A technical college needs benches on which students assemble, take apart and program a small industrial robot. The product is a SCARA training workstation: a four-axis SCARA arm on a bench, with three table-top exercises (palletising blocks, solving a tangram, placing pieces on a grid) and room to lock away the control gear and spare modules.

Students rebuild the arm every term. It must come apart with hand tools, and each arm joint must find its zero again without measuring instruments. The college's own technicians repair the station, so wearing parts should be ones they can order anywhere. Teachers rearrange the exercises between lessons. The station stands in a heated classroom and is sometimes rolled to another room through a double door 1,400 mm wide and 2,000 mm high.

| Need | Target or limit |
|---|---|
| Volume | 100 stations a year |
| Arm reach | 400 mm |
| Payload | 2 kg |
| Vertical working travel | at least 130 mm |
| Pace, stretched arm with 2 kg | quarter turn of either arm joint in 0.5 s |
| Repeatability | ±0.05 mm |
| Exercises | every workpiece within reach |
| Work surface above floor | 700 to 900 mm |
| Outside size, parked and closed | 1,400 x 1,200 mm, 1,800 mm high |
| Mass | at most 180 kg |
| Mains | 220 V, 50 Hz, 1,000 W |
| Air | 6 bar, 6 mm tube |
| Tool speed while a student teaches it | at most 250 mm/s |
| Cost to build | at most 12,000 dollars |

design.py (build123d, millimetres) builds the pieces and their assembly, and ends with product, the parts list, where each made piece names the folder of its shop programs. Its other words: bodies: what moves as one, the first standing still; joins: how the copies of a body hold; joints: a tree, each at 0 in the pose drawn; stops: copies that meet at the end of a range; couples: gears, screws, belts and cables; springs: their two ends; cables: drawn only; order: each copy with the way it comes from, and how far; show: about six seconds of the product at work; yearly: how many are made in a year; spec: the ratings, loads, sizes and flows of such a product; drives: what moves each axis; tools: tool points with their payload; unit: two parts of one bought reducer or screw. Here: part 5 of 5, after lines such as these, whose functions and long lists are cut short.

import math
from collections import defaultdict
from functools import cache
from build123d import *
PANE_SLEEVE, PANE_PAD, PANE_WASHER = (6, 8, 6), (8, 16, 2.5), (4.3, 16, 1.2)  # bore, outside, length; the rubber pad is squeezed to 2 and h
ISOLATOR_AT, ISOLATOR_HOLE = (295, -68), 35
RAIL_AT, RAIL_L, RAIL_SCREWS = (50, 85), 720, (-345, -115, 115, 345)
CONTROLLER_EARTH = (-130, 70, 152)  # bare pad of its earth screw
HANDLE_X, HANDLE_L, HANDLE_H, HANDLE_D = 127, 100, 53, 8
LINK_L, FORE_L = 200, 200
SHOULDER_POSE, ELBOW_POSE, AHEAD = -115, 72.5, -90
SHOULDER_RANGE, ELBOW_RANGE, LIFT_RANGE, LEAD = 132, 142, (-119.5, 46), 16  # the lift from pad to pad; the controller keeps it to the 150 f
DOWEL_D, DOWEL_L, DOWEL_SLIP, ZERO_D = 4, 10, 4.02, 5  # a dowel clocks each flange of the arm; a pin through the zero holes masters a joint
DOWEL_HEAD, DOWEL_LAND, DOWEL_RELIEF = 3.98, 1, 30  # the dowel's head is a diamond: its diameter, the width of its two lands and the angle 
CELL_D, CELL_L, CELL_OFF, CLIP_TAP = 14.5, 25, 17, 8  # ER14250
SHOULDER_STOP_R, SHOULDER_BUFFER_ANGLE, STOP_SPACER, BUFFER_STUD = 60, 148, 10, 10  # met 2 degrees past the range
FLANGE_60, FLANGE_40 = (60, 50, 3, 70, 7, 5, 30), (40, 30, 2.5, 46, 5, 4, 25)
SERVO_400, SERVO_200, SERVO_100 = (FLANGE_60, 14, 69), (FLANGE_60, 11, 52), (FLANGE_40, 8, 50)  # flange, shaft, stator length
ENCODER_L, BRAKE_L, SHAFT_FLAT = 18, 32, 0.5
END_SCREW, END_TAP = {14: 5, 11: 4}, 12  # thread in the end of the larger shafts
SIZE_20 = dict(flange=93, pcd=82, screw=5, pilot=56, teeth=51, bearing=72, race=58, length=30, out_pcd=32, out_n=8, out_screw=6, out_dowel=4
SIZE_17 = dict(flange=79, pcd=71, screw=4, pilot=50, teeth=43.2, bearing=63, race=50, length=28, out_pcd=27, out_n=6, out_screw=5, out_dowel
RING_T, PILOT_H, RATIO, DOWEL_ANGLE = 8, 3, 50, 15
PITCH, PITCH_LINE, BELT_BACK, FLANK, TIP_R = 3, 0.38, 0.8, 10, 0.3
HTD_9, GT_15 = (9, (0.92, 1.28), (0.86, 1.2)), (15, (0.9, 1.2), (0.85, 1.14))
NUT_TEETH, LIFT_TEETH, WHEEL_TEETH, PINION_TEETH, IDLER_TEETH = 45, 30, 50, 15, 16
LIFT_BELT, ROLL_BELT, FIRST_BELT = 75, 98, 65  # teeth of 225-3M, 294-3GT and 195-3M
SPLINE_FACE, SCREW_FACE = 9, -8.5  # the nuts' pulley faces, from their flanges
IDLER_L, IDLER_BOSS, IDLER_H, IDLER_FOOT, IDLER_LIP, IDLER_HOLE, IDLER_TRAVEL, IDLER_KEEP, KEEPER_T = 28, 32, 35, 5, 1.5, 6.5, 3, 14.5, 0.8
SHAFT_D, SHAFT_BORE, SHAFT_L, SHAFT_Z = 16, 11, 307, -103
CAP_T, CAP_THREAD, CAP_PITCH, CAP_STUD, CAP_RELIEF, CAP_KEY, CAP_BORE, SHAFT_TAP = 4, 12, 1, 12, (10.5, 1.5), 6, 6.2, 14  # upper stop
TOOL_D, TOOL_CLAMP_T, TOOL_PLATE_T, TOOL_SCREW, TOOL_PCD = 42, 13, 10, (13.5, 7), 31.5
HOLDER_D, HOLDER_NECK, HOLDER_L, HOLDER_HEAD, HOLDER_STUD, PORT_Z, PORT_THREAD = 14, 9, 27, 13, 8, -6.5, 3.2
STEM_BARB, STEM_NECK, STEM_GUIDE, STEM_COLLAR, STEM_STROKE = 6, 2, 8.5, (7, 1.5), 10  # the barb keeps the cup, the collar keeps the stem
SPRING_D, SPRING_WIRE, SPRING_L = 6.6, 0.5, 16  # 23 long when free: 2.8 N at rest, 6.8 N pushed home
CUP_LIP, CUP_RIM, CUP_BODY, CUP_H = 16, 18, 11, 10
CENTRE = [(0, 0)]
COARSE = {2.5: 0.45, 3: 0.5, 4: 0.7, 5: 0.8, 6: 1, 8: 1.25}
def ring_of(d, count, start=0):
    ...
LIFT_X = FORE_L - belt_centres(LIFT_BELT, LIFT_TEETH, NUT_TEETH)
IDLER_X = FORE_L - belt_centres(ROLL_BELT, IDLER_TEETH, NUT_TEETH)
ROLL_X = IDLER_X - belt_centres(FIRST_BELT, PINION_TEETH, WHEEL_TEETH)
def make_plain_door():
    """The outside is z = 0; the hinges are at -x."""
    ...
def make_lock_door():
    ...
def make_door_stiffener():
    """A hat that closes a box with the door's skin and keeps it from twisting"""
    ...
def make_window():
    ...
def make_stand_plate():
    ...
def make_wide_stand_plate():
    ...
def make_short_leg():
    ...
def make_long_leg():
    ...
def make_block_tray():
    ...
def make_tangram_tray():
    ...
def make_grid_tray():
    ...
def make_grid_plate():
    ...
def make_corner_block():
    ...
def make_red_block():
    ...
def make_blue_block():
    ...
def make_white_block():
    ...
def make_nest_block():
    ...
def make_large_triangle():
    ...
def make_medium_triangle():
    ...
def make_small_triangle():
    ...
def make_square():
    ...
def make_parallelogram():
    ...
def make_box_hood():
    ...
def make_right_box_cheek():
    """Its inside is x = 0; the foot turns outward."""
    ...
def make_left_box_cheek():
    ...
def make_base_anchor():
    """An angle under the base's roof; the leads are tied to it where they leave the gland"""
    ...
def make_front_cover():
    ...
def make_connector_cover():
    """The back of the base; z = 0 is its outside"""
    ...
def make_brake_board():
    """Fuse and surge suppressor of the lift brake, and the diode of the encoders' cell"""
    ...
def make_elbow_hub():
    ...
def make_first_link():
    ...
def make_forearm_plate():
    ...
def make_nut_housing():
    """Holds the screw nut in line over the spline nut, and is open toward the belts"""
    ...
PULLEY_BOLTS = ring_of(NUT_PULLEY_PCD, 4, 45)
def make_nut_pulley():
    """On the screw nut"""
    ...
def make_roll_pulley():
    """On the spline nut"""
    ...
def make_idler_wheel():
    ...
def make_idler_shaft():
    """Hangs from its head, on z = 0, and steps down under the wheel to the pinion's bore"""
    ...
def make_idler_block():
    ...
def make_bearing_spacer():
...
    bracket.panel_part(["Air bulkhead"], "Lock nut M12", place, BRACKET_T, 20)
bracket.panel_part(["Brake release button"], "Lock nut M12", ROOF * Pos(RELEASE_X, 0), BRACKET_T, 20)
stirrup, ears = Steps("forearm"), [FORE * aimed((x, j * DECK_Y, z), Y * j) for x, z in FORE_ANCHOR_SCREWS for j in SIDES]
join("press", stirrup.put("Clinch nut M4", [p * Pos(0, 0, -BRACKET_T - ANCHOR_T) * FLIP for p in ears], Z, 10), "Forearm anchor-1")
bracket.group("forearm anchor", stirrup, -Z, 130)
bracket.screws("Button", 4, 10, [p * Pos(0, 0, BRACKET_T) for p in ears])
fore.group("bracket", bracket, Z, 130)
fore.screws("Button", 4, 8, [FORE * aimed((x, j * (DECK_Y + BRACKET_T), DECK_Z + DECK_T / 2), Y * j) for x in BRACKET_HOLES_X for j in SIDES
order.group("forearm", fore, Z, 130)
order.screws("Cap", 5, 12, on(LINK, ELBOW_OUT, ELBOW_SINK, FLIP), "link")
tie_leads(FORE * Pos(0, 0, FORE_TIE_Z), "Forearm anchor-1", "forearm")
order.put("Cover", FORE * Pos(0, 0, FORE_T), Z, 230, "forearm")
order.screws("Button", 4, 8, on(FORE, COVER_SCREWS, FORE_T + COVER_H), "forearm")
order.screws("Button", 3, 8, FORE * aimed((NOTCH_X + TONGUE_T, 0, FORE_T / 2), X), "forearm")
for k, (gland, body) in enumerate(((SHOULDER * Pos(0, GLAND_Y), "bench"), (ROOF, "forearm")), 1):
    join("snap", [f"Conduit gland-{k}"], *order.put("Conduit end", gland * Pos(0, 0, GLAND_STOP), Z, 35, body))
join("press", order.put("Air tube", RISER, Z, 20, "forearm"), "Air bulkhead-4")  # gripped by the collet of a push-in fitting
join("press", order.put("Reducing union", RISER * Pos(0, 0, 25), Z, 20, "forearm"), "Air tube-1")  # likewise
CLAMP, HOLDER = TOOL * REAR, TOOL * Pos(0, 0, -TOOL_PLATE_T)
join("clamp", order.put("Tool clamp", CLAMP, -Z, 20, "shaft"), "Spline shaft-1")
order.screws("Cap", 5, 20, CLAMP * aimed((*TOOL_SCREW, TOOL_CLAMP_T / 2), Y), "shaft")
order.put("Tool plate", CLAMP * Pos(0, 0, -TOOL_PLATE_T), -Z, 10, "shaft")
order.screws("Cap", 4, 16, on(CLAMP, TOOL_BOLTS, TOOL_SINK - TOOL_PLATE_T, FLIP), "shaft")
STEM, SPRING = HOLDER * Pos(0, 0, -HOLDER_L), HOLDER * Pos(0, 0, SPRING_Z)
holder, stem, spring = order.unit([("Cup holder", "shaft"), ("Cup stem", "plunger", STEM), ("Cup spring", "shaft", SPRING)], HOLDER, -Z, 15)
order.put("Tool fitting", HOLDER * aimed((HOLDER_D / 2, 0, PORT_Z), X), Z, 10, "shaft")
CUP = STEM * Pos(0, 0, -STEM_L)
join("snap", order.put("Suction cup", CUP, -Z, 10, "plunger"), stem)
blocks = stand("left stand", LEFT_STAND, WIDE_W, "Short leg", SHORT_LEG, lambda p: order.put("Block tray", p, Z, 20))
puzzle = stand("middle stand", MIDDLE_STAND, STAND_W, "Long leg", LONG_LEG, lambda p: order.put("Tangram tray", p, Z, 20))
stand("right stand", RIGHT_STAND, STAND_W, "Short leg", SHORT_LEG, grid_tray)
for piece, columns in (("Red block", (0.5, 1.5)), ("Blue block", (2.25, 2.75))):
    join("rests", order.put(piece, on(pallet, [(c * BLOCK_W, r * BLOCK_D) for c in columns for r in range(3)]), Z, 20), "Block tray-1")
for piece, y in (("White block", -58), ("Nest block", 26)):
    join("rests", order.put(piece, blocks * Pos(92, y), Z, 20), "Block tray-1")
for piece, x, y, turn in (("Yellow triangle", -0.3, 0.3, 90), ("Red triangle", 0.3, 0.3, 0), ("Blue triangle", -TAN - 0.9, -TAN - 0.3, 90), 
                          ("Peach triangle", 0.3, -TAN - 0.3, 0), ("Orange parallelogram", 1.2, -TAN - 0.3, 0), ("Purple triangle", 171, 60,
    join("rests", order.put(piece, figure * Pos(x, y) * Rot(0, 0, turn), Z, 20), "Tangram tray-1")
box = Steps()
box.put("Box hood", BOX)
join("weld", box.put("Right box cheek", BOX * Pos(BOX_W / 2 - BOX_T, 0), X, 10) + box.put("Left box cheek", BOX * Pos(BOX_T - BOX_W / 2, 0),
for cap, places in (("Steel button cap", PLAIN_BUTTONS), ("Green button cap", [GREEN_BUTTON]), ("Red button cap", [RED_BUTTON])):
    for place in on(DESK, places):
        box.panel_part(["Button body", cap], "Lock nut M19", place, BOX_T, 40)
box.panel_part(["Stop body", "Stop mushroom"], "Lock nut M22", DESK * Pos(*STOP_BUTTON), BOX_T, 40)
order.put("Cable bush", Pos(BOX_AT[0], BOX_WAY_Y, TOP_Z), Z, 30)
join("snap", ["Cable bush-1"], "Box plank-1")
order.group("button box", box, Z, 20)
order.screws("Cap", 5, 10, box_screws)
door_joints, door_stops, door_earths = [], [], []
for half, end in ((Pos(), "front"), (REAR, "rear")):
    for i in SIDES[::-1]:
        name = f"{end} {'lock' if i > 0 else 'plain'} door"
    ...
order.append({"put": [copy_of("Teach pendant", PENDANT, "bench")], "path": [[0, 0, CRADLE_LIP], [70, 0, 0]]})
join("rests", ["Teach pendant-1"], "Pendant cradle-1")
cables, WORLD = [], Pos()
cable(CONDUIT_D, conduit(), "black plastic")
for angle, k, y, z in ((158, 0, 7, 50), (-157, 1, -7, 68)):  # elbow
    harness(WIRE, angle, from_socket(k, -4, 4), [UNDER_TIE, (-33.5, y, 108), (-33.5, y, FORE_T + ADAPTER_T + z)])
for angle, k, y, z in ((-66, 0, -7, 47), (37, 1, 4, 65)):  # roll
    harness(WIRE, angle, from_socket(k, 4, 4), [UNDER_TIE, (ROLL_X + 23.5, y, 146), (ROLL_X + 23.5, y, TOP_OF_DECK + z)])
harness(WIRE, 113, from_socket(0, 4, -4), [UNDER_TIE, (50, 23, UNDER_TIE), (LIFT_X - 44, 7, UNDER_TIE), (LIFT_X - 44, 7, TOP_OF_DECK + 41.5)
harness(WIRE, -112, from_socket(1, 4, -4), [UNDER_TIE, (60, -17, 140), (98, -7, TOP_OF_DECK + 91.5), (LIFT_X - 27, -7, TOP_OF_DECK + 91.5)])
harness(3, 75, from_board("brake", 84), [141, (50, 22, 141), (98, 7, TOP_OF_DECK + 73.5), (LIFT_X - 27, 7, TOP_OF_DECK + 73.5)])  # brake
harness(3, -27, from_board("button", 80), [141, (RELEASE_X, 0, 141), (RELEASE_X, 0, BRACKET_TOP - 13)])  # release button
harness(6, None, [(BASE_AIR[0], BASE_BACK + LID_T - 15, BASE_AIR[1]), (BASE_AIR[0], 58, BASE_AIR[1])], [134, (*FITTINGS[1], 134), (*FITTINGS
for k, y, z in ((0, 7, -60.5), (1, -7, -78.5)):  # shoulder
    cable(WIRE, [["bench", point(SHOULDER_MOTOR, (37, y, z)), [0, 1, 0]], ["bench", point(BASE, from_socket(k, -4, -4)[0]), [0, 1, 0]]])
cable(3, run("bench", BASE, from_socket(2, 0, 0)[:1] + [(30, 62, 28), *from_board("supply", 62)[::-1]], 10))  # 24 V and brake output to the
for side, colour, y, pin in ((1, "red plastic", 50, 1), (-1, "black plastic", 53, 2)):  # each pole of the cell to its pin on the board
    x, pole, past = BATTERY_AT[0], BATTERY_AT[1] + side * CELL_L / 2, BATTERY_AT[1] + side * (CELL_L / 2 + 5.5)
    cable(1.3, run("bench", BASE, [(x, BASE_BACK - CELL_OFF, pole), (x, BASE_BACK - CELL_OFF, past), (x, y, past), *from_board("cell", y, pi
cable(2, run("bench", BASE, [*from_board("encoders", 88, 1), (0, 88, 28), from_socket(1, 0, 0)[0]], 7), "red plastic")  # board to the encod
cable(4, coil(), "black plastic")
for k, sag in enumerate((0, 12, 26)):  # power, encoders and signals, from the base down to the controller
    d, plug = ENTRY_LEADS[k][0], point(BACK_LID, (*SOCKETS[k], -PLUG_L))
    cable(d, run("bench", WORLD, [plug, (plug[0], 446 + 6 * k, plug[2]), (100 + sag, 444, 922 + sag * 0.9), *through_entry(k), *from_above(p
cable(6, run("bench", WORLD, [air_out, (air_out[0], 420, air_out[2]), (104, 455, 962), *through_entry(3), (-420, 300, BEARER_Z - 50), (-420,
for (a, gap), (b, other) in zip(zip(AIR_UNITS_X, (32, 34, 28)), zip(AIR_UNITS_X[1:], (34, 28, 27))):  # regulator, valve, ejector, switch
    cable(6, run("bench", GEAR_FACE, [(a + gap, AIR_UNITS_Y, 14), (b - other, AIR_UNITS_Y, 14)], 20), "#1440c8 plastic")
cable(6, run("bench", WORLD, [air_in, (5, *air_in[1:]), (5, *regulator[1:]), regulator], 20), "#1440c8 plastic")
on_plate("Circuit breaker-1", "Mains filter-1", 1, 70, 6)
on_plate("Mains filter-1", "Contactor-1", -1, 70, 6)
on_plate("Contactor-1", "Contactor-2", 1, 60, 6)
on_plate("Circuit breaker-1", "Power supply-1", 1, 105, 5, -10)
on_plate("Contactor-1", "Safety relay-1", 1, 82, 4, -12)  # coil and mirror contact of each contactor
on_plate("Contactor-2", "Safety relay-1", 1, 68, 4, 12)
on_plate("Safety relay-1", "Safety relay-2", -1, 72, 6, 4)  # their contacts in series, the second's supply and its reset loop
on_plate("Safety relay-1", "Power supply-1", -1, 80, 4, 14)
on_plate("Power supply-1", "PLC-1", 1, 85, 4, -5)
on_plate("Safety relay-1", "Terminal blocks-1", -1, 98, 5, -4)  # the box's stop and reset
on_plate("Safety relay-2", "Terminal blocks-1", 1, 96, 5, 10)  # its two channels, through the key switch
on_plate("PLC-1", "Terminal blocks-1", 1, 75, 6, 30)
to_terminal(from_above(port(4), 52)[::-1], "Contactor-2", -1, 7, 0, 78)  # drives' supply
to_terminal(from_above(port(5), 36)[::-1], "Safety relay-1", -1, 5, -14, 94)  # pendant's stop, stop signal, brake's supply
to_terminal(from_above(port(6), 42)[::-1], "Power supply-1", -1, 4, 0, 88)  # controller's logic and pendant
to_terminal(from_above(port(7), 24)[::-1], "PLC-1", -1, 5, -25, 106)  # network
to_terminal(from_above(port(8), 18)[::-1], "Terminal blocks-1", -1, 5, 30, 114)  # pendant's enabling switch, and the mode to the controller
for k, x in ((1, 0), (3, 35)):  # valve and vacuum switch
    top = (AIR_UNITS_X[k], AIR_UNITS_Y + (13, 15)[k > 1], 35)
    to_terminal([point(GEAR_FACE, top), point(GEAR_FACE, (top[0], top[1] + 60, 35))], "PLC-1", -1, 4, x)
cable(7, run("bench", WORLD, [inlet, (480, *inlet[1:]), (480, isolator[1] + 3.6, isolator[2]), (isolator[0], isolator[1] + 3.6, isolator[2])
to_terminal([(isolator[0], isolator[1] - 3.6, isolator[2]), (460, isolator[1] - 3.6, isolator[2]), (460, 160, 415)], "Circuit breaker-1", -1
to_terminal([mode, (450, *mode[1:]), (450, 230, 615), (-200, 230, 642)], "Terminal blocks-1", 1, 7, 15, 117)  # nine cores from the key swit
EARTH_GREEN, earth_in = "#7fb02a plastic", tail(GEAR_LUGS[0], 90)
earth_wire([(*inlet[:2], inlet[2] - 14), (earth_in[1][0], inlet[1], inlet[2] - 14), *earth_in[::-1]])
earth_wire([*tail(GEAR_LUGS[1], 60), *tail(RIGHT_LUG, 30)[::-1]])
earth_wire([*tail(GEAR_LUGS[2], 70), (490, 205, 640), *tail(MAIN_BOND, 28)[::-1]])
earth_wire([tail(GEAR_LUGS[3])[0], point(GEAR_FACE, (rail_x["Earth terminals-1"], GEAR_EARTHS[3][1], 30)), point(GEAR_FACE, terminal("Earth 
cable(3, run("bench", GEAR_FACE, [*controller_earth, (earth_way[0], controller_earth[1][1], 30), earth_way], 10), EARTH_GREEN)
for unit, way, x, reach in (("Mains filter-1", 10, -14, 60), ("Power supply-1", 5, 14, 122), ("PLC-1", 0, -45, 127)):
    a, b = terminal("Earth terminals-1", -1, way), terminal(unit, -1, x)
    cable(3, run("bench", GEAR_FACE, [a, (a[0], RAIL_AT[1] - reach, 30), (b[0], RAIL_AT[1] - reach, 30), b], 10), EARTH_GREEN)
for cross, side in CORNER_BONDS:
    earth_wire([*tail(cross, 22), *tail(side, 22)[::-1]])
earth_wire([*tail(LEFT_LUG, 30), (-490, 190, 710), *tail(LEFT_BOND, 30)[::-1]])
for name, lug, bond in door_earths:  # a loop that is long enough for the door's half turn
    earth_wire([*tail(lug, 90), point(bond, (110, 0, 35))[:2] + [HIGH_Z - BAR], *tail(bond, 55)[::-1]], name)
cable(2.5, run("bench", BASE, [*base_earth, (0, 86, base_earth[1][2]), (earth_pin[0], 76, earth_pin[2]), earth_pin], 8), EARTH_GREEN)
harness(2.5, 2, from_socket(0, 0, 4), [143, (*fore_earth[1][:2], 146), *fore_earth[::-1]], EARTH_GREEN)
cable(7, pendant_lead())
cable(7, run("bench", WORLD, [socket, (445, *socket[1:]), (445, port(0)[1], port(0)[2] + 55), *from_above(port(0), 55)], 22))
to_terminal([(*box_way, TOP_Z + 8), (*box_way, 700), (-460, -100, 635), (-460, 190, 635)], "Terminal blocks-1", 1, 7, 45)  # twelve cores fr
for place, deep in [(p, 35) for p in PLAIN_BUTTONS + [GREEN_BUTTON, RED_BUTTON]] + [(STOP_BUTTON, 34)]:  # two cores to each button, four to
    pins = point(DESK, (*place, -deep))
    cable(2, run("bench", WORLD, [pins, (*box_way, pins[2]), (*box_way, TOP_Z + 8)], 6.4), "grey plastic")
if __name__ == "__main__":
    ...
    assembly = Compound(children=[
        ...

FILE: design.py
        *[place * make_cap_screw(4, 12) for place in at["Cap screw M4x12"]],  # Cap screw M4x12

        at["Shoulder wave generator"][0] * make_wave_generator(SIZE_20),  # Shoulder wave generator-1
        *[place * make_cap_screw(3, 12) for place in at["Cap screw M3x12"]],  # Cap screw M3x12
        at["Shoulder O-ring"][0] * make_o_ring(SIZE_20),  # Shoulder O-ring-1
        at["Shoulder circular spline"][0] * make_circular_spline(SIZE_20, False),  # Shoulder circular spline-1
        at["Shoulder roller ring"][0] * make_roller_ring(SIZE_20),  # Shoulder roller ring-1
        at["Shoulder flexspline"][0] * make_flexspline(SIZE_20),  # Shoulder flexspline-1
        at["Shoulder output flange"][0] * make_output_flange(SIZE_20),  # Shoulder output flange-1
        *[place * make_buffer() for place in at["Buffer"]],  # Buffer
        *[place * make_conduit_gland() for place in at["Conduit gland"]],  # Conduit gland
        *[place * make_conduit_end() for place in at["Conduit end"]],  # Conduit end
        at["Base anchor"][0] * make_base_anchor(),  # Base anchor-1
        *[place * make_countersunk_screw(4, 20) for place in at["Countersunk screw M4x20"]],  # Countersunk screw M4x20
        at["Forearm anchor"][0] * make_forearm_anchor(),  # Forearm anchor-1
        *[place * make_cable_tie() for place in at["Cable tie"]],  # Cable tie
        at["Connector cover"][0] * make_connector_cover(),  # Connector cover-1
        *[place * make_standoff() for place in at["Standoff"]],  # Standoff
        *[place * make_base_socket() for place in at["Base socket"]],  # Base socket
        *[place * make_lock_nut(20, 23, 3) for place in at["Lock nut M20"]],  # Lock nut M20
        at["Brake board"][0] * make_brake_board(),  # Brake board-1
        *[place * make_button_screw(3, 6) for place in at["Button screw M3x6"]],  # Button screw M3x6
        at["Cell clip"][0] * make_cell_clip(),  # Cell clip-1
        *[place * make_button_screw(3, 8) for place in at["Button screw M3x8"]],  # Button screw M3x8
        at["Encoder battery"][0] * make_battery(),  # Encoder battery-1
        *[place * make_base_plug() for place in at["Base plug"]],  # Base plug
        at["Front cover"][0] * make_front_cover(),  # Front cover-1
        at["First link"][0] * make_first_link(),  # First link-1
        at["Stop spacer"][0] * make_washer(8.4, 15, STOP_SPACER),  # Stop spacer-1
        *[place * make_cap_screw(6, 16) for place in at["Cap screw M6x16"]],  # Cap screw M6x16
        at["Forearm plate"][0] * make_forearm_plate(),  # Forearm plate-1
        at["Elbow servo stator"][0] * make_servo_stator(*SERVO_200),  # Elbow servo stator-1
        at["Elbow servo rotor"][0] * make_servo_rotor(*SERVO_200),  # Elbow servo rotor-1
        at["Elbow servo encoder"][0] * make_servo_encoder(*SERVO_200[::2]),  # Elbow servo encoder-1
        at["Elbow hub"][0] * make_elbow_hub(),  # Elbow hub-1
        at["Elbow wave generator"][0] * make_wave_generator(SIZE_17),  # Elbow wave generator-1
        at["Elbow O-ring"][0] * make_o_ring(SIZE_17),  # Elbow O-ring-1
        at["Elbow circular spline"][0] * make_circular_spline(SIZE_17, True),  # Elbow circular spline-1
        at["Elbow roller ring"][0] * make_roller_ring(SIZE_17),  # Elbow roller ring-1
        at["Elbow flexspline"][0] * make_flexspline(SIZE_17),  # Elbow flexspline-1
        at["Elbow output flange"][0] * make_output_flange(SIZE_17),  # Elbow output flange-1
        *[place * make_cap_screw(4, 16) for place in at["Cap screw M4x16"]],  # Cap screw M4x16
        at["Spline nut ring"][0] * make_spline_nut_ring(),  # Spline nut ring-1
        at["Spline nut"][0] * make_spline_nut(),  # Spline nut-1
        at["Roll pulley"][0] * make_roll_pulley(),  # Roll pulley-1
        at["Nut pulley"][0] * make_nut_pulley(),  # Nut pulley-1
        at["Idler block"][0] * make_idler_block(),  # Idler block-1
        *[place * make_bearing_outer() for place in at["Bearing outer ring"]],  # Bearing outer ring
        *[place * make_bearing_inner() for place in at["Bearing inner ring"]],  # Bearing inner ring
        at["Bearing spacer"][0] * make_bearing_spacer(),  # Bearing spacer-1
        at["Bearing sleeve"][0] * make_bearing_sleeve(),  # Bearing sleeve-1
        *[place * make_washer(3.2, 9, KEEPER_T) for place in at["Keeper washer"]],  # Keeper washer
        at["Idler shaft"][0] * make_idler_shaft(),  # Idler shaft-1
        at["Idler wheel"][0] * make_idler_wheel(),  # Idler wheel-1
        at["Set screw M4x6"][0] * make_set_screw(4, 6),  # Set screw M4x6-1
        at["Pinion"][0] * make_small_pulley(PINION_TEETH),  # Pinion-1
        at["Idler pinion"][0] * make_small_pulley(IDLER_TEETH, GT_15),  # Idler pinion-1
        *[place * make_set_screw(3, 4) for place in at["Set screw M3x4"]],  # Set screw M3x4
        at["Motor deck"][0] * make_motor_deck(),  # Motor deck-1
        *[place * make_deck_post() for place in at["Deck post"]],  # Deck post
        *[place * make_countersunk_screw(4, 16) for place in at["Countersunk screw M4x16"]],  # Countersunk screw M4x16
        at["Roll servo stator"][0] * make_servo_stator(*SERVO_100),  # Roll servo stator-1
        at["Roll servo rotor"][0] * make_servo_rotor(*SERVO_100),  # Roll servo rotor-1
        at["Roll servo encoder"][0] * make_servo_encoder(*SERVO_100[::2]),  # Roll servo encoder-1
        *[place * make_motor_plate() for place in at["Motor plate"]],  # Motor plate
        *[place * make_cap_screw(4, 10) for place in at["Cap screw M4x10"]],  # Cap screw M4x10
        at["Lift servo stator"][0] * make_servo_stator(*SERVO_100),  # Lift servo stator-1
        at["Lift servo rotor"][0] * make_servo_rotor(*SERVO_100, BRAKE_L),  # Lift servo rotor-1
        at["Lift servo encoder"][0] * make_servo_encoder(FLANGE_40, SERVO_100[2] + BRAKE_L),  # Lift servo encoder-1
        at["Lift servo brake"][0] * make_servo_brake(),  # Lift servo brake-1
        at["Lift pulley"][0] * make_small_pulley(LIFT_TEETH),  # Lift pulley-1
        at["Roll belt"][0] * make_belt(ROLL_BELT, IDLER_TEETH, NUT_TEETH, GT_15),  # Roll belt-1
        at["First belt"][0] * make_belt(FIRST_BELT, PINION_TEETH, WHEEL_TEETH),  # First belt-1
        at["Lift belt"][0] * make_belt(LIFT_BELT, LIFT_TEETH, NUT_TEETH),  # Lift belt-1
        at["Nut housing"][0] * make_nut_housing(),  # Nut housing-1
        at["Screw nut ring"][0] * make_screw_nut_ring(),  # Screw nut ring-1
        at["Screw nut"][0] * make_screw_nut(),  # Screw nut-1
        at["Spline shaft"][0] * make_spline_shaft(),  # Spline shaft-1
        *[place * make_cap_screw(4, 60) for place in at["Cap screw M4x60"]],  # Cap screw M4x60
        *[place * make_stop_pad() for place in at["Stop pad"]],  # Stop pad
        at["Stop collar"][0] * make_stop_collar(),  # Stop collar-1
        at["Stop cap"][0] * make_stop_cap(),  # Stop cap-1
        at["Cap screw M2.5x10"][0] * make_cap_screw(2.5, 10),  # Cap screw M2.5x10-1
        at["Harness bracket"][0] * make_harness_bracket(),  # Harness bracket-1
        *[place * make_bracket_leg() for place in at["Bracket leg"]],  # Bracket leg
        at["Lock nut M32"][0] * make_lock_nut(32, 36, 6),  # Lock nut M32-1
        at["Brake release button"][0] * make_release_button(),  # Brake release button-1
        at["Cover"][0] * make_cover(),  # Cover-1
        at["Air tube"][0] * make_air_tube(),  # Air tube-1
        at["Reducing union"][0] * make_reducing_union(),  # Reducing union-1
        at["Tool clamp"][0] * make_tool_clamp(),  # Tool clamp-1
        *[place * make_cap_screw(5, 20) for place in at["Cap screw M5x20"]],  # Cap screw M5x20
        at["Tool plate"][0] * make_tool_plate(),  # Tool plate-1
        at["Cup holder"][0] * make_cup_holder(),  # Cup holder-1
        at["Tool fitting"][0] * make_tool_fitting(),  # Tool fitting-1
        at["Cup stem"][0] * make_cup_stem(),  # Cup stem-1
        at["Cup spring"][0] * make_cup_spring(),  # Cup spring-1
        at["Suction cup"][0] * make_suction_cup(),  # Suction cup-1
        at["Wide stand plate"][0] * make_wide_stand_plate(),  # Wide stand plate-1
        *[place * make_short_leg() for place in at["Short leg"]],  # Short leg

        *[place * make_handle() for place in at["Handle"]],  # Handle
        at["Block tray"][0] * make_block_tray(),  # Block tray-1
        *[place * make_stand_plate() for place in at["Stand plate"]],  # Stand plate
        *[place * make_long_leg() for place in at["Long leg"]],  # Long leg
        at["Tangram tray"][0] * make_tangram_tray(),  # Tangram tray-1
        at["Grid tray"][0] * make_grid_tray(),  # Grid tray-1
        at["Grid plate"][0] * make_grid_plate(),  # Grid plate-1
        *[place * make_corner_block() for place in at["Corner block"]],  # Corner block
        *[place * make_cap_screw(3, 30) for place in at["Cap screw M3x30"]],  # Cap screw M3x30
        *[place * make_red_block() for place in at["Red block"]],  # Red block
        *[place * make_blue_block() for place in at["Blue block"]],  # Blue block
        at["White block"][0] * make_white_block(),  # White block-1
        at["Nest block"][0] * make_nest_block(),  # Nest block-1
        at["Yellow triangle"][0] * make_large_triangle(),  # Yellow triangle-1
        at["Red triangle"][0] * make_large_triangle(),  # Red triangle-1
        at["Blue triangle"][0] * make_small_triangle(),  # Blue triangle-1
        at["Green square"][0] * make_square(),  # Green square-1
        at["Peach triangle"][0] * make_small_triangle(),  # Peach triangle-1
        at["Orange parallelogram"][0] * make_parallelogram(),  # Orange parallelogram-1
        at["Purple triangle"][0] * make_medium_triangle(),  # Purple triangle-1
        at["Box hood"][0] * make_box_hood(),  # Box hood-1
        at["Right box cheek"][0] * make_right_box_cheek(),  # Right box cheek-1
        at["Left box cheek"][0] * make_left_box_cheek(),  # Left box cheek-1
        *[place * make_button_body() for place in at["Button body"]],  # Button body
        *[place * make_button_cap() for place in at["Steel button cap"]],  # Steel button cap
        *[place * make_lock_nut(19, 22, 3) for place in at["Lock nut M19"]],  # Lock nut M19
        at["Green button cap"][0] * make_button_cap(),  # Green button cap-1
        at["Red button cap"][0] * make_button_cap(),  # Red button cap-1
        at["Stop body"][0] * make_stop_body(),  # Stop body-1
        at["Stop mushroom"][0] * make_stop_mushroom(),  # Stop mushroom-1
        *[place * make_lock_nut(22, 25, 4) for place in at["Lock nut M22"]],  # Lock nut M22
        at["Cable bush"][0] * make_cable_bush(),  # Cable bush-1
        *[place * make_cap_screw(5, 10) for place in at["Cap screw M5x10"]],  # Cap screw M5x10
        *[place * make_door_catch() for place in at["Door catch"]],  # Door catch
        *[place * make_cap_screw(5, 12) for place in at["Cap screw M5x12"]],  # Cap screw M5x12
        *[place * make_lock_door() for place in at["Lock door"]],  # Lock door
        *[place * make_door_stiffener() for place in at["Door stiffener"]],  # Door stiffener
        *[place * make_stud(WELD_STUD_FLANGE, WELD_STUD_L) for place in at["Stud"]],  # Stud
        *[place * make_window() for place in at["Window"]],  # Window
        *[place * make_washer(*PANE_SLEEVE) for place in at["Pane sleeve"]],  # Pane sleeve
        *[place * make_washer(*PANE_PAD) for place in at["Pane pad"]],  # Pane pad
        *[place * make_washer(*PANE_WASHER) for place in at["Pane washer"]],  # Pane washer
        *[place * make_lock_body() for place in at["Lock body"]],  # Lock body
        *[place * make_lock_handle() for place in at["Lock handle"]],  # Lock handle
        *[place * make_lock_cylinder() for place in at["Lock cylinder"]],  # Lock cylinder
        *[place * make_lock_clamp() for place in at["Lock clamp"]],  # Lock clamp
        *[place * make_lock_tongue() for place in at["Lock tongue"]],  # Lock tongue
        *[place * make_frame_leaf() for place in at["Frame leaf"]],  # Frame leaf
        *[place * make_door_leaf() for place in at["Door leaf"]],  # Door leaf
        *[place * make_countersunk_screw(5, 10) for place in at["Countersunk screw M5x10"]],  # Countersunk screw M5x10
        *[place * make_countersunk_screw(5, 16) for place in at["Countersunk screw M5x16"]],  # Countersunk screw M5x16
        *[place * make_plain_door() for place in at["Plain door"]],  # Plain door
        *[place * make_shoot_body() for place in at["Shoot body"]],  # Shoot body
        *[place * make_shoot_bolt() for place in at["Shoot bolt"]],  # Shoot bolt
        at["Teach pendant"][0] * make_teach_pendant(),  # Teach pendant-1
    ])


def made(folder, material, finish, **more):
    return {"folder": folder, "material": material, "finish": finish, **more}


def bought(name, material, finish, grams, threads=(), **more):
    return {"bought": name, "material": material, "finish": finish, "grams": grams, **({"threads": list(threads)} if threads else {}), **more}


def thread(d, z0, z1, points=CENTRE, male=False, pitch=None):
    return [{"male": male, "d": d, "pitch": pitch or COARSE[d], "from": [x, y, z0], "to": [x, y, z1]} for x, y in points]


def cross_thread(d, x0, x1, z):
    return [{"male": False, "d": d, "pitch": COARSE[d], "from": [x0, 0, z], "to": [x1, 0, z]}]


def servo_pieces(name, title, grams, sizes=SERVO_100):
    finishes, (flange, shaft, _) = {"stator": "black paint", "rotor": "bright steel", "encoder": "black plastic", "brake": "grey steel"}, sizes
    end = thread(END_SCREW[shaft], flange[6], flange[6] - END_TAP) if shaft in END_SCREW else ()
    return {f"{name} servo {part}": bought(title, "PBT" if part == "encoder" else "steel", finishes[part], g, end if part == "rotor" else ()) for part, g in zip(finishes, grams)}


def reducer_pieces(name, title, unit, finish, grams, tapped_holes):
    return {f"{name} circular spline": bought(title, "alloy steel", finish, grams[0], thread(unit["screw"], 0, RING_T, ring_of(unit["pcd"], 6)) if tapped_holes else ()),
            f"{name} roller ring": bought(title, "bearing steel", "blackened steel", grams[1]),
            f"{name} output flange": bought(title, "bearing steel", "bright steel", grams[2], thread(unit["out_screw"], unit["length"], unit["length"] - 8, ring_of(unit["out_pcd"], unit["out_n"]))),
            f"{name} flexspline": bought(title, "alloy steel", "bright steel", grams[3]),
            f"{name} wave generator": bought(title, "bearing steel", "bright steel", grams[4]),
            f"{name} O-ring": {"bought": f"ORING {unit['ring']}x1.5"}}


def lock_nut(d, pitch, high, grams):
    return bought(f"thin panel nut M{d} x {pitch}", "brass", "nickel", grams, thread(d, 0, -high, pitch=pitch))


PROFILE, ALUMINIUM, SHEET, STEEL, FREE_CUTTING = "aluminium 6063-T6", "aluminium 6061-T6", "steel DC01", "mild steel S235", "free-cutting steel 11SMnPb30"
SILVER, DARK, BLACK = "aluminium", "#3a3f4a paint", "#141416 paint"
CASTOR, HINGE, LOCK = "levelling castor, 56 mm wheel, 90 mm plate, 250 kg", "profile hinge 56 x 50, zinc, three screws a leaf", "flush swing-handle cabinet lock 32 x 86"
SHOOT = "cabinet shoot bolt 7.5 mm, 14 mm throw, with spring detent"
BUTTON, STOP = "metal push button 19 mm, momentary, 24 V 3 A", "emergency stop button 22 mm, 26 mm head, twist release, 2 NC, 24 V 3 A"
KEY_SWITCH = "key selector switch 22 mm, 2 positions, stay-put, key comes out in both, 3 NO + 3 NC, 24 V 3 A"
BALL_SCREW, BALL_SPLINE = "ball screw spline 1616, hollow shaft 307 long with tapped end, with rotary screw nut", "rotary ball spline nut 16"
PLUNGER = "sprung level compensator for suction cups, non-rotating, 10 mm stroke, M6 stud, M5 side port"
AXIS = [0, 0, 1]


def hinge_joint(name, on_body, frame, x=0, **more):
    return {"name": name, "type": "hinge", "on": on_body, "moves": name, "at": point(frame, (x, 0, 0)), "axis": AXIS, **more}


product = {
    "name": "SCARA training workstation",
    "yearly": 100,
    "pieces": {
        "Post": made("post", PROFILE, SILVER),
        "Nut strip": made("nut_strip", STEEL, "zinc steel"),
        "Low cross rail": made("low_cross_rail", PROFILE, SILVER),
        "Top cross rail": made("top_cross_rail", PROFILE, SILVER),
        "Low side rail": made("low_side_rail", PROFILE, SILVER),
        "Top side rail": made("top_side_rail", PROFILE, SILVER),
        "Bearer": made("bearer", PROFILE, SILVER),
        "Plank": made("plank", PROFILE, SILVER),
        "Cable plank": made("cable_plank", PROFILE, SILVER),
        "Box plank": made("box_plank", PROFILE, SILVER),
        "Entry plate": made("entry_plate", "galvanised steel DX51D", "zinc steel"),
        "Edge strip": made("edge_strip", "PVC", "black plastic", flexible=True),
        "Left castor plate": made("left_castor_plate", ALUMINIUM, SILVER),
        "Right castor plate": made("right_castor_plate", ALUMINIUM, SILVER),
        "Left panel": made("left_panel", SHEET, DARK),
        "Right panel": made("right_panel", SHEET, DARK),
        "Floor": made("floor", SHEET, "#c9c9c6 paint"),
        "Electrical plate": made("electrical_plate", "galvanised steel DX51D", "zinc steel"),
        "Plate stay": made("plate_stay", "galvanised steel DX51D", "zinc steel"),
        "Plain door": made("plain_door", SHEET, DARK),
        "Lock door": made("lock_door", SHEET, DARK),
        "Door stiffener": made("door_stiffener", SHEET, DARK),
        "Window": made("window", "acrylic", "#b07c48 clear"),
        "Pendant cradle": made("pendant_cradle", SHEET, BLACK),
        "Lead hook": made("lead_hook", SHEET, BLACK),
        "Column foot": made("column_foot", STEEL, BLACK),
        "Column tube": made("column_tube", STEEL, BLACK),
        "Column head": made("column_head", STEEL, BLACK),
        "Cable loop": made("cable_loop", STEEL, BLACK),
        "Stand plate": made("stand_plate", ALUMINIUM, SILVER),
        "Wide stand plate": made("wide_stand_plate", ALUMINIUM, SILVER),
        "Short leg": made("short_leg", PROFILE, SILVER),
        "Long leg": made("long_leg", PROFILE, SILVER),
        "Block tray": made("block_tray", ALUMINIUM, SILVER),
        "Tangram tray": made("tangram_tray", ALUMINIUM, SILVER),
        "Grid tray": made("grid_tray", ALUMINIUM, SILVER),
        "Grid plate": made("grid_plate", ALUMINIUM, SILVER),
        "Corner block": made("corner_block", ALUMINIUM, SILVER),
        "Red block": made("red_block", "acrylic", "#e02a26 plastic"),
        "Blue block": made("blue_block", "acrylic", "#2f74dc plastic"),
        "White block": made("white_block", "acrylic", "white plastic"),
        "Nest block": made("nest_block", "acrylic", "white plastic"),
        "Yellow triangle": made("large_triangle", "acrylic", "#f2bf1a plastic"),
        "Red triangle": made("large_triangle", "acrylic", "#d8181c plastic"),
        "Blue triangle": made("small_triangle", "acrylic", "#a6d4f6 plastic"),
        "Peach triangle": made("small_triangle", "acrylic", "#f8c8a4 plastic"),
        "Purple triangle": made("medium_triangle", "acrylic", "#74187c plastic"),
        "Green square": made("square", "acrylic", "#9cd626 plastic"),
        "Orange parallelogram": made("parallelogram", "acrylic", "#fa8420 plastic"),
        "Box hood": made("box_hood", SHEET, "#4c5058 paint"),
        "Right box cheek": made("right_box_cheek", SHEET, "#4c5058 paint"),
        "Left box cheek": made("left_box_cheek", SHEET, "#4c5058 paint"),
        "Base": made("base", ALUMINIUM, SILVER),
        "Front cover": made("front_cover", "stainless steel 304", "stainless steel"),
        "Connector cover": made("connector_cover", "stainless steel 304", "stainless steel"),
        "Brake board": made("brake_board", "FR4", "green plastic"),
        "Motor seat": made("motor_seat", ALUMINIUM, SILVER),
        "Servo adapter": made("servo_adapter", ALUMINIUM, SILVER),
        "Shoulder hub": made("shoulder_hub", FREE_CUTTING, "blackened steel"),
        "Elbow hub": made("elbow_hub", FREE_CUTTING, "blackened steel"),

        "First link": made("first_link", ALUMINIUM, SILVER),
        "Forearm plate": made("forearm_plate", ALUMINIUM, SILVER),
        "Nut housing": made("nut_housing", ALUMINIUM, SILVER),
        "Nut pulley": made("nut_pulley", PROFILE, SILVER),
        "Roll pulley": made("roll_pulley", PROFILE, SILVER),
        "Idler wheel": made("idler_wheel", PROFILE, SILVER),
        "Idler shaft": made("idler_shaft", "steel C45", "blackened steel"),
        "Idler block": made("idler_block", ALUMINIUM, SILVER),
        "Bearing spacer": made("bearing_spacer", ALUMINIUM, SILVER),
        "Bearing sleeve": made("bearing_sleeve", ALUMINIUM, SILVER),
        "Motor deck": made("motor_deck", ALUMINIUM, SILVER),
        "Deck post": made("deck_post", ALUMINIUM, SILVER),
        "Motor plate": made("motor_plate", STEEL, "zinc steel"),
        "Harness bracket": made("harness_bracket", SHEET, "zinc steel"),
        "Bracket leg": made("bracket_leg", SHEET, "zinc steel"),
        "Base anchor": made("base_anchor", SHEET, "zinc steel"),
        "Forearm anchor": made("forearm_anchor", SHEET, "zinc steel"),
        "Cover": made("cover", "ABS", "#f4f4f6 plastic"),
        "Stop collar": made("stop_collar", ALUMINIUM, SILVER),
        "Stop cap": made("stop_cap", "steel C45", "blackened steel", threads=thread(CAP_THREAD, -CAP_RELIEF[1], -CAP_STUD, male=True, pitch=CAP_PITCH)),
        "Stop pad": made("stop_pad", "rubber NBR", "black rubber"),
        "Tool clamp": made("tool_clamp", ALUMINIUM, SILVER),
        "Tool plate": made("tool_plate", ALUMINIUM, SILVER, threads=thread(6, 0, TOOL_PLATE_T + TOOL_SPIGOT)),

        **servo_pieces("Shoulder", "AC servo motor 400 W, 220 V, 1.27 N m, 60 mm flange, tapped shaft 14 x 30, oil seal, 17-bit absolute encoder", (900, 250, 70), SERVO_400),
        **servo_pieces("Elbow", "AC servo motor 200 W, 220 V, 0.64 N m, 60 mm flange, tapped shaft 11 x 30, oil seal, 17-bit absolute encoder", (620, 160, 70), SERVO_200),
        **servo_pieces("Roll", "AC servo motor 100 W, 220 V, 0.32 N m, 40 mm flange, 17-bit absolute encoder", (320, 70, 40)),
        **servo_pieces("Lift", "AC servo motor 100 W, 220 V, 0.32 N m, 40 mm flange, 24 V holding brake, 17-bit absolute encoder", (320, 90, 40, 200)),
        **reducer_pieces("Shoulder", "strain wave reducer unit 20, 50 to 1, 25 N m, with Oldham coupling and crossed roller bearing", SIZE_20, "bright steel", (340, 230, 260, 50, 90), False),
        **reducer_pieces("Elbow", "strain wave reducer unit 17, 50 to 1, 16 N m, with Oldham coupling and crossed roller bearing", SIZE_17, "blackened steel", (225, 175, 190, 30, 60), True),
        "Spline shaft": bought(BALL_SCREW, "bearing steel", "bright steel", 240, thread(CAP_THREAD, SHAFT_L, SHAFT_L - SHAFT_TAP, pitch=CAP_PITCH)),
        "Screw nut": bought(BALL_SCREW, "bearing steel", "bright steel", 190, thread(3, SCREW_FACE, SCREW_FACE + 8, PULLEY_BOLTS)),
        "Screw nut ring": bought(BALL_SCREW, "bearing steel", "bright steel", 180),
        "Spline nut": bought(BALL_SPLINE, "bearing steel", "grey steel", 210, thread(3, SPLINE_FACE, SPLINE_FACE - 8, PULLEY_BOLTS)),
        "Spline nut ring": bought(BALL_SPLINE, "bearing steel", "bright steel", 190),
        "Pinion": bought("flanged pulley with small hub, 15 teeth HTD 3M x 9, bore 8", "aluminium 6061", SILVER, 7, cross_thread(3, 4, 8, pulley_set_z(HTD_9))),
        "Idler pinion": bought("flanged steel pulley with small hub, 16 teeth 3GT x 15, bore 8", "steel", "blackened steel", 25, cross_thread(3, 4, 8, pulley_set_z(GT_15))),
        "Lift pulley": bought("flanged pulley with small hub, 30 teeth HTD 3M x 9, bore 8", "aluminium 6061", SILVER, 22, cross_thread(3, 4, 8, pulley_set_z(HTD_9))),
        **{piece: bought(f"timing belt round-tooth 3 mm, 9 wide, endless, {teeth * PITCH} long, {teeth} teeth", "rubber", "black rubber", round(0.06 * teeth, 1), flexible=True)
           for piece, teeth in (("First belt", FIRST_BELT), ("Lift belt", LIFT_BELT))},
        "Roll belt": bought(f"timing belt 3GT, 15 wide, endless, {ROLL_BELT * PITCH} long, {ROLL_BELT} teeth", "rubber", "black rubber", 10, flexible=True),
        "Bearing outer ring": {"bought": "BEARING 6900"},
        "Bearing inner ring": {"bought": "BEARING 6900"},
        "Buffer": bought("urethane-covered steel stop pin 16 x 8, M8 x 10", "steel", "black rubber", 11, thread(8, 0, -BUFFER_STUD, male=True)),
        "Stop spacer": bought("steel spacer sleeve 15 x 8.4 x 10", "steel", "zinc steel", 9.5),
        "Conduit gland": bought("swivel gland M32 x 1.5 for corrugated conduit", "PA6", "black plastic", 30, thread(32, 0, -12, male=True, pitch=1.5)),
        "Conduit end": bought("corrugated conduit 28.5 x 23, nylon: the ends of the one length between the glands", "PA6", "black plastic", 7, flexible=True),
        "Cable tie": bought("heavy nylon cable tie, 7.6 wide, 150 long", "PA6", "black plastic", 2),
        "Air bulkhead": bought("push-in bulkhead union M12 x 1, 6 mm tube", "brass", "nickel", 14, thread(12, 0, -15, male=True, pitch=1)),
        "Air tube": bought("polyurethane tube 6 x 4", "TPU", "clear", 1),
        "Reducing union": bought("push-in reducing union, 6 to 4 mm tube", "PBT", "black plastic", 4),
        "Tool fitting": bought("miniature push-in fitting M5, 4 mm tube", "brass", "black plastic", 3, thread(5, 0, -PORT_THREAD, male=True)),  # a plastic body on a brass thread
        "Cup holder": bought(PLUNGER, "brass", "brass", 18, thread(6, 0, HOLDER_STUD, male=True) + cross_thread(5, HOLDER_D / 2, HOLDER_D / 2 - PORT_THREAD, PORT_Z)),
        "Cup stem": bought(PLUNGER, "stainless steel 303", "stainless steel", 12),
        "Cup spring": bought(PLUNGER, "spring steel", "bright steel", 0.25),
        "Suction cup": bought("push-on suction cup 16 mm, flat, 18 over its rim, silicone", "silicone", "#c8b498 rubber", 1),
        "Brake release button": bought("low push button 12 mm, momentary, 24 V 2 A", "stainless steel 304", "stainless steel", 7, thread(12, 0, -13, male=True, pitch=1)),
        # The four sockets have different inserts and keys, so that no plug fits another's; they are drawn alike
        **dict.fromkeys(("Base socket", "Pendant socket"), bought("keyed circular panel socket M23, M20 mounting, 250 V 9 A", "zinc", "nickel", 45, thread(20, 0, -14, male=True, pitch=1.5) + thread(23, 3, 14, male=True, pitch=1))),
        **dict.fromkeys(("Base plug", "Pendant plug"), bought("keyed circular cable plug M23 with locking ring, 250 V 9 A", "zinc", "nickel", 80, thread(23, 5, 14, pitch=1))),
        "Encoder battery": bought("lithium cell 3.6 V ER14250, with leads and plug", "steel", "#7a3f9a plastic", 10),
        "Cell clip": bought("screw-on clip for a 14.5 mm cell", "PA6", "black plastic", 6, thread(3, 0, CLIP_TAP, [(0, -10), (0, 10)])),
        "Lock nut M12": lock_nut(12, 1, 3, 1.4),
        "Lock nut M19": lock_nut(19, 1, 3, 3.4),
        "Lock nut M20": lock_nut(20, 1.5, 3, 3.6),
        "Lock nut M22": lock_nut(22, 1, 4, 5.4),
        "Lock nut M32": lock_nut(32, 1.5, 6, 16),
        "Lock nut M40": lock_nut(40, 1.5, 6, 29),

        "Controller": bought("four-axis SCARA drive and motion controller, 220 V, 800 W, 24 V logic supply, with current limits, dynamic braking and M4 earth screw", "steel", "#2c2e33 paint", 6000,
                             thread(4, CONTROLLER_EARTH[2], CONTROLLER_EARTH[2] - 10, [CONTROLLER_EARTH[:2]])),
        "Teach pendant": bought("teach pendant 24 V, with stop button, three-position enabling switch and 3.5 m lead", "PC-ABS", "#1b1c20 plastic", 1100),
        "Isolator": bought("enclosed rotary isolator, 2 poles, 250 V 20 A", "PC", "#1b1c20 plastic", 220, thread(4, 0, 10, [(0, -ISOLATOR_HOLE), (0, ISOLATOR_HOLE)])),
        "Mode switch": bought(KEY_SWITCH, "zinc", "chrome", 60, thread(22, -1, -12, male=True, pitch=1)),
        "Mode contacts": bought(KEY_SWITCH, "PA6", "black plastic", 75),
        "Mains inlet": bought("IEC appliance inlet with switch and fuse, C14, 10 A, snap-in, 1.2 mm", "PA6", "black plastic", 28),
        "Entry gland": bought("split cable gland M40 x 1.5 with a four-hole insert, for cables with plugs", "PA6", "black plastic", 45, thread(40, 0, -12, male=True, pitch=1.5)),
        "Grommet": bought("push-in rubber grommet for a 20 mm hole, 20 x 15, 1.5 mm panel", "rubber", "black rubber", 1.4, flexible=True),
        "Mounting rail": bought(f"top-hat rail 35 x 7.5, {RAIL_L} long", "steel", "zinc steel", 245),
        "Earth terminals": bought("protective earth terminal blocks, 5 ways bridged, 2.5 mm2, green-yellow, rail clip", "PA6", EARTH_GREEN, 55),
        "Circuit breaker": bought("residual-current circuit breaker, 230 V, C10, 30 mA, rail clip", "PA6", "#e6e6e2 plastic", 190),
        "Mains filter": bought("mains filter 250 V 10 A, rail clip", "steel", "zinc steel", 300),
        "Contactor": bought("contactor 9 A, 24 V coil, with two mirror contacts, rail clip", "PA6", "#55585e plastic", 350),
        "Safety relay": bought("two-channel safety relay 24 V, instant and delayed contacts, monitored or automatic reset, rail clip", "PA6", "#f0c818 plastic", 320),
        "Power supply": bought("power supply 24 V 120 W, 5 A, rail clip", "aluminium", SILVER, 600),
        "PLC": bought("PLC 24 V, 14 inputs, 10 outputs, Ethernet, rail clip", "PC-ABS", "#4a5560 plastic", 420),
        "Terminal blocks": bought("terminal blocks, 26 ways, 2.5 mm2, rail clip", "PA6", "#9a9a96 plastic", 230),
        "Filter regulator": bought("air filter regulator with gauge, 6 mm push-in ports, 10 bar", "zinc", "#d8d8d4 paint", 240),
        "Solenoid valve": bought("solenoid air valve 3/2, 24 V 3 W, 6 mm push-in ports", "aluminium", SILVER, 120),
        "Vacuum ejector": bought("vacuum ejector block, 0.7 mm nozzle, with silencer", "aluminium", "black paint", 60),
        "Vacuum switch": bought("digital vacuum switch, 24 V", "PBT", "#e6e6e2 plastic", 50),
        "Button body": bought(BUTTON, "stainless steel 304", "stainless steel", 22, thread(19, 0, -16, male=True, pitch=1)),
        "Steel button cap": bought(BUTTON, "stainless steel 304", "stainless steel", 4),
        "Green button cap": bought(BUTTON, "PC", "#14c8a0 plastic", 1),
        "Red button cap": bought(BUTTON, "PC", "#a80e14 plastic", 1),
        "Stop body": bought(STOP, "stainless steel 304", "stainless steel", 35, thread(22, 0, -14, male=True, pitch=1)),
        "Stop mushroom": bought(STOP, "aluminium", "#c4161c paint", 12),

        "Castor top": bought(CASTOR, "steel", "#f0f0f2 paint", 380),
        "Castor body": bought(CASTOR, "aluminium", "#f0f0f2 paint", 450),
        "Castor thumbwheel": bought(CASTOR, "PA6", "#e8343c plastic", 40, thread(12, 66, 79, pitch=1.75)),
        "Castor foot": bought(CASTOR, "steel", "#24262c paint", 220, thread(12, 65, 78, male=True, pitch=1.75)),
        "Castor wheel": bought(CASTOR, "PA6", "#24262c plastic", 55),
        "Frame leaf": bought(HINGE, "zinc", "#101014 paint", 55),
        "Door leaf": bought(HINGE, "zinc", "#101014 paint", 45),
        "Lock body": bought(LOCK, "zinc", "#1c1e28 paint", 110, thread(4, LOCK_DEEP, 5, LOCK_SCREWS)),
        "Lock handle": bought(LOCK, "zinc", "#1c1e28 paint", 40),
        "Lock cylinder": bought(LOCK, "brass", "chrome", 8),
        "Lock tongue": bought(LOCK, "steel", "zinc steel", 25),
        "Lock clamp": bought(LOCK, "steel", "zinc steel", 25),
        "Shoot body": bought(SHOOT, "zinc", "zinc steel", 140),
        "Shoot bolt": bought(SHOOT, "steel", "zinc steel", 25),
        "Door catch": bought("magnetic door catch for slot 8 profile, 4 kg", "PA6", "black plastic", 25),
        "Handle": bought("bow handle 8 x 100, M4", "steel", "chrome", 72, thread(4, 0, 10, [(0, -HANDLE_L / 2), (0, HANDLE_L / 2)])),
        "Hole cap": bought("profile hole cap 13.5 mm, domed", "PP", "#1e90f0 plastic", 0.6),
        "Eye bolt": bought("eye bolt M5 x 10", "steel", "zinc steel", 4, thread(5, 0, -10, male=True)),
        "Frame nut M5": bought("hammer nut for profile 40, slot 8, M5, steel", "mild steel", "zinc steel", 5.1, thread(5, 2.2, -5)),
        "Frame nut M4": bought("hammer nut for profile 40, slot 8, M4, steel", "mild steel", "zinc steel", 5.4, thread(4, 2.2, -5)),
        "Plank nut M5": bought("hammer nut for profile 30, slot 8, M5, steel", "mild steel", "zinc steel", 3.6, thread(5, 1.6, -4.2)),
        "Plank nut M6": bought("hammer nut for profile 30, slot 8, M6, steel", "mild steel", "zinc steel", 3.2, thread(6, 1.6, -4.2)),
        "Ball nut": bought("slide-in slot nut with spring ball and earthing teeth, profile 30, slot 8, M6, steel", "mild steel", "zinc steel", 17, thread(6, 1.6, -7.5)),
        "Plank screw": bought("flanged button head screw ISO 7380-2 M6 x 50, serrated", "steel", "zinc steel", 12, thread(6, 0, -50, male=True)),
        "Frame screw": bought("low-head cap screw DIN 7984 M8 x 25, class 8.8", "steel", "zinc steel", 13, thread(8, 0, -25, male=True)),
        "Clamp plate": bought("clamp plate of the standard fastener for profile 40, slot 8, with anti-twist tabs and earthing teeth", "steel", "zinc steel", 12.5),
        "Flange nut": bought("serrated flange nut M4, class 8, zinc plated", "steel", "zinc steel", 1.2, thread(4, 0, 4.5)),
        "Clinch nut": {"bought": "CLINCH M5"},
        "Clinch nut M4": {"bought": "CLINCH M4"},
        "Washer M6": {"bought": "ISO7089 M6", "finish": "stainless steel"},
        "Keeper washer": bought("large or penny washer ISO7093 M3, 9 x 0.8, zinc steel", "mild steel", "zinc steel", 0.35),
        "Spring washer": bought("spring lock washer M8, DIN 7980, square section, 8.1 x 12.7 x 2", "spring steel", "zinc steel", 1),
        "Spring washer M4": bought("spring lock washer M4, DIN 7980, square section, 4.1 x 7 x 1.2", "spring steel", "zinc steel", 0.22),
        "Contact washer": bought("serrated contact washer M4, 14.2 x 1, NF E 25-511", "spring steel", "zinc steel", 1.1),
        "Stud": bought("weld stud M4 x 16, ISO 13918 PT, steel 4.8, copper plated", "mild steel S235", "copper plated steel", 1.35, thread(4, 2, WELD_STUD_L, male=True)),
        "Earth stud": bought("earthing weld stud M4 x 12 with 9 mm flange, steel 4.8, copper plated", "mild steel S235", "copper plated steel", 1.35, thread(4, 2, EARTH_STUD_L, male=True)),
        "Pane sleeve": bought("steel spacer sleeve 8 x 6 x 6", "steel", "zinc steel", 1),
        "Pane pad": bought("rubber washer 8 x 16 x 2.5, EPDM, 50 Shore A", "rubber EPDM", "black rubber", 0.45),
        "Pane washer": bought("large or penny washer M4, 16 x 1.2, zinc steel", "mild steel", "zinc steel", 1.75),
        "Lock washer": bought("toothed lock washer M4, DIN 6797 A", "spring steel", "zinc steel", 0.11),
        "Earth lug": bought("crimp ring lug M4, 2.5 mm2", "copper", "tin", 1.2),
        "Cable bush": bought("nylon snap-in cable bush 14 x 20, bore 11", "PA6", "black plastic", 1.9),
        "Standoff": {"bought": "STANDOFF M3x8", "material": "stainless steel 420", "finish": "stainless steel"},  # the hardened kind, which clinches in stainless sheet
        "Dowel": {"bought": "ISO2338 6x16"},
        "Small dowel": bought(f"diamond locating pin {DOWEL_D} x {DOWEL_L}, hardened, shank m6, head f7 with {DOWEL_LAND} mm lands", "tool steel", "bright steel", 0.8),

        **screw_pieces,
    },
    "bodies": dict(bodies),
    "joins": joins,
    # Behind the shoulder the tool would meet the base or its cables. The controller bars the tool's axis, in teach and automatic mode, from two zones that
    # students cannot edit: x = -148 to 72 behind y = 245 (the base), and x = -148 to the table's right edge behind y = 340 (the plugs, and the cables all the way
    # to their gland at x = 229). It slows each axis so that it halts inside its range. The buffers only catch an arm that is jogged or pushed by hand.
    "joints": [
        {**hinge_joint("shoulder", "bench", LINK), "moves": "link", "range": [AHEAD - SHOULDER_RANGE - SHOULDER_POSE, AHEAD + SHOULDER_RANGE - SHOULDER_POSE]},
        {**hinge_joint("elbow", "link", FORE), "moves": "forearm", "range": [-ELBOW_RANGE - ELBOW_POSE, ELBOW_RANGE - ELBOW_POSE]},
        {**hinge_joint("roll", "forearm", FORE, FORE_L), "moves": "spline nut", "range": [-360, 360]},
        {"name": "lift", "type": "slide", "on": "spline nut", "moves": "shaft", "at": point(SHAFT), "axis": AXIS, "range": list(LIFT_RANGE)},
        {"name": "plunger", "type": "slide", "on": "shaft", "moves": "plunger", "at": point(STEM), "axis": AXIS, "range": [0, STEM_STROKE]},
        hinge_joint("shoulder rotor", "bench", SHOULDER),
        hinge_joint("elbow rotor", "forearm", FORE),
        hinge_joint("screw nut", "forearm", FORE, FORE_L),
        hinge_joint("lift rotor", "forearm", FORE, LIFT_X),
        hinge_joint("idler", "forearm", FORE, IDLER_X),
        hinge_joint("roll rotor", "forearm", FORE, ROLL_X),
        *door_joints,
        *swivels,
    ],
    "stops": [*door_stops, *[{"joint": "plunger", "at": end, "between": [stem, holder]} for end in (0, STEM_STROKE)],
              {"joint": "lift", "at": LIFT_RANGE[0], "between": [high_pad, "Screw nut-1"]}, {"joint": "lift", "at": LIFT_RANGE[1], "between": [low_pad, "Spline nut-1"]}],
    "springs": [{"copy": spring, "from": ["plunger", point(SPRING)], "to": ["shaft", point(SPRING, (0, 0, SPRING_L))]}],
    "couples": [
        {"follows": "shoulder rotor", "drive": "shoulder", "ratio": -RATIO, "between": ["Shoulder wave generator-1", "Shoulder flexspline-1"], "unit": True},
        {"follows": "elbow rotor", "drive": "elbow", "ratio": RATIO, "between": ["Elbow wave generator-1", "Elbow flexspline-1"], "unit": True},
        # The screw nut also turns one to one with the roll, so that the shaft keeps its height
        {"follows": "screw nut", "drive": "lift", "ratio": -360 / LEAD, "between": ["Screw nut-1", "Spline shaft-1"], "unit": True},
        {"follows": "lift rotor", "drive": "screw nut", "between": ["Lift pulley-1", lift_pulley], "belt": "Lift belt-1"},
        {"follows": "idler", "drive": "roll", "between": [idler_pinion, roll_pulley], "belt": "Roll belt-1"},
        {"follows": "roll rotor", "drive": "idler", "between": ["Pinion-1", "Idler wheel-1"], "belt": "First belt-1"},
    ],
    "drives": [  # the peaks are what the servos give at their drives' current limits
        {"joint": "shoulder", "by": ["Shoulder servo stator-1", "Shoulder servo rotor-1"], "rated": 25, "peak": 56, "speed": 600},
        {"joint": "elbow", "by": ["Elbow servo stator-1", "Elbow servo rotor-1"], "rated": 16, "peak": 34, "speed": 600},
        {"joint": "lift", "by": ["Lift servo stator-1", "Lift servo rotor-1"], "rated": 160, "peak": 450, "speed": 1060, "brake": True, "with": "roll"},
        {"joint": "roll", "by": ["Roll servo stator-1", "Roll servo rotor-1"], "rated": 2, "peak": 4, "speed": 1800},
    ],
    "tools": [{"on": "Tool plate-1", "at": point(CUP, (0, 0, -CUP_H)), "payload_kg": 2}],  # the arm's rating; this cup lifts 16 N, and the heaviest block weighs 0.5 N
    "cables": cables,
    "order": list(order),
    "show": [
        {"move": {"shoulder": -82.4, "elbow": 16.7, "roll": 66, "lift": 20}, "seconds": 1},
        {"move": {"lift": -112}, "seconds": 0.5},
        {"move": {"lift": -114, "plunger": 2}, "seconds": 0.2},
        {"move": {"lift": -112, "plunger": 0}, "seconds": 0.1},
        {"move": {"lift": 20}, "seconds": 0.5},
        {"move": {"shoulder": 70.7, "elbow": -4.3, "roll": -276}, "seconds": 1.4},
        {"move": {"lift": -102}, "seconds": 0.6},
        {"move": {"lift": 20}, "seconds": 0.5},
        {"move": {"shoulder": 86.7, "elbow": -150, "roll": 63}, "seconds": 0.9},
        {"move": {"lift": -90}, "seconds": 0.5},
        {"move": {"lift": 20}, "seconds": 0.4},
        {"move": {"shoulder": 0, "elbow": 0, "roll": 0, "lift": 0}, "seconds": 0.9},
    ],
    "spec": {"grams": 150000,
             "volts": 220, "watts": 1000,
             # The 0.8 bar are below the atmosphere
             "flows": [{"of": "air", "bar": 0.8, "in": point(CUP, (0, 0, 3 - CUP_H)), "out": point(HOLDER, (HOLDER_D / 2 + 12, 0, PORT_Z)), "bore": 2}]},
}
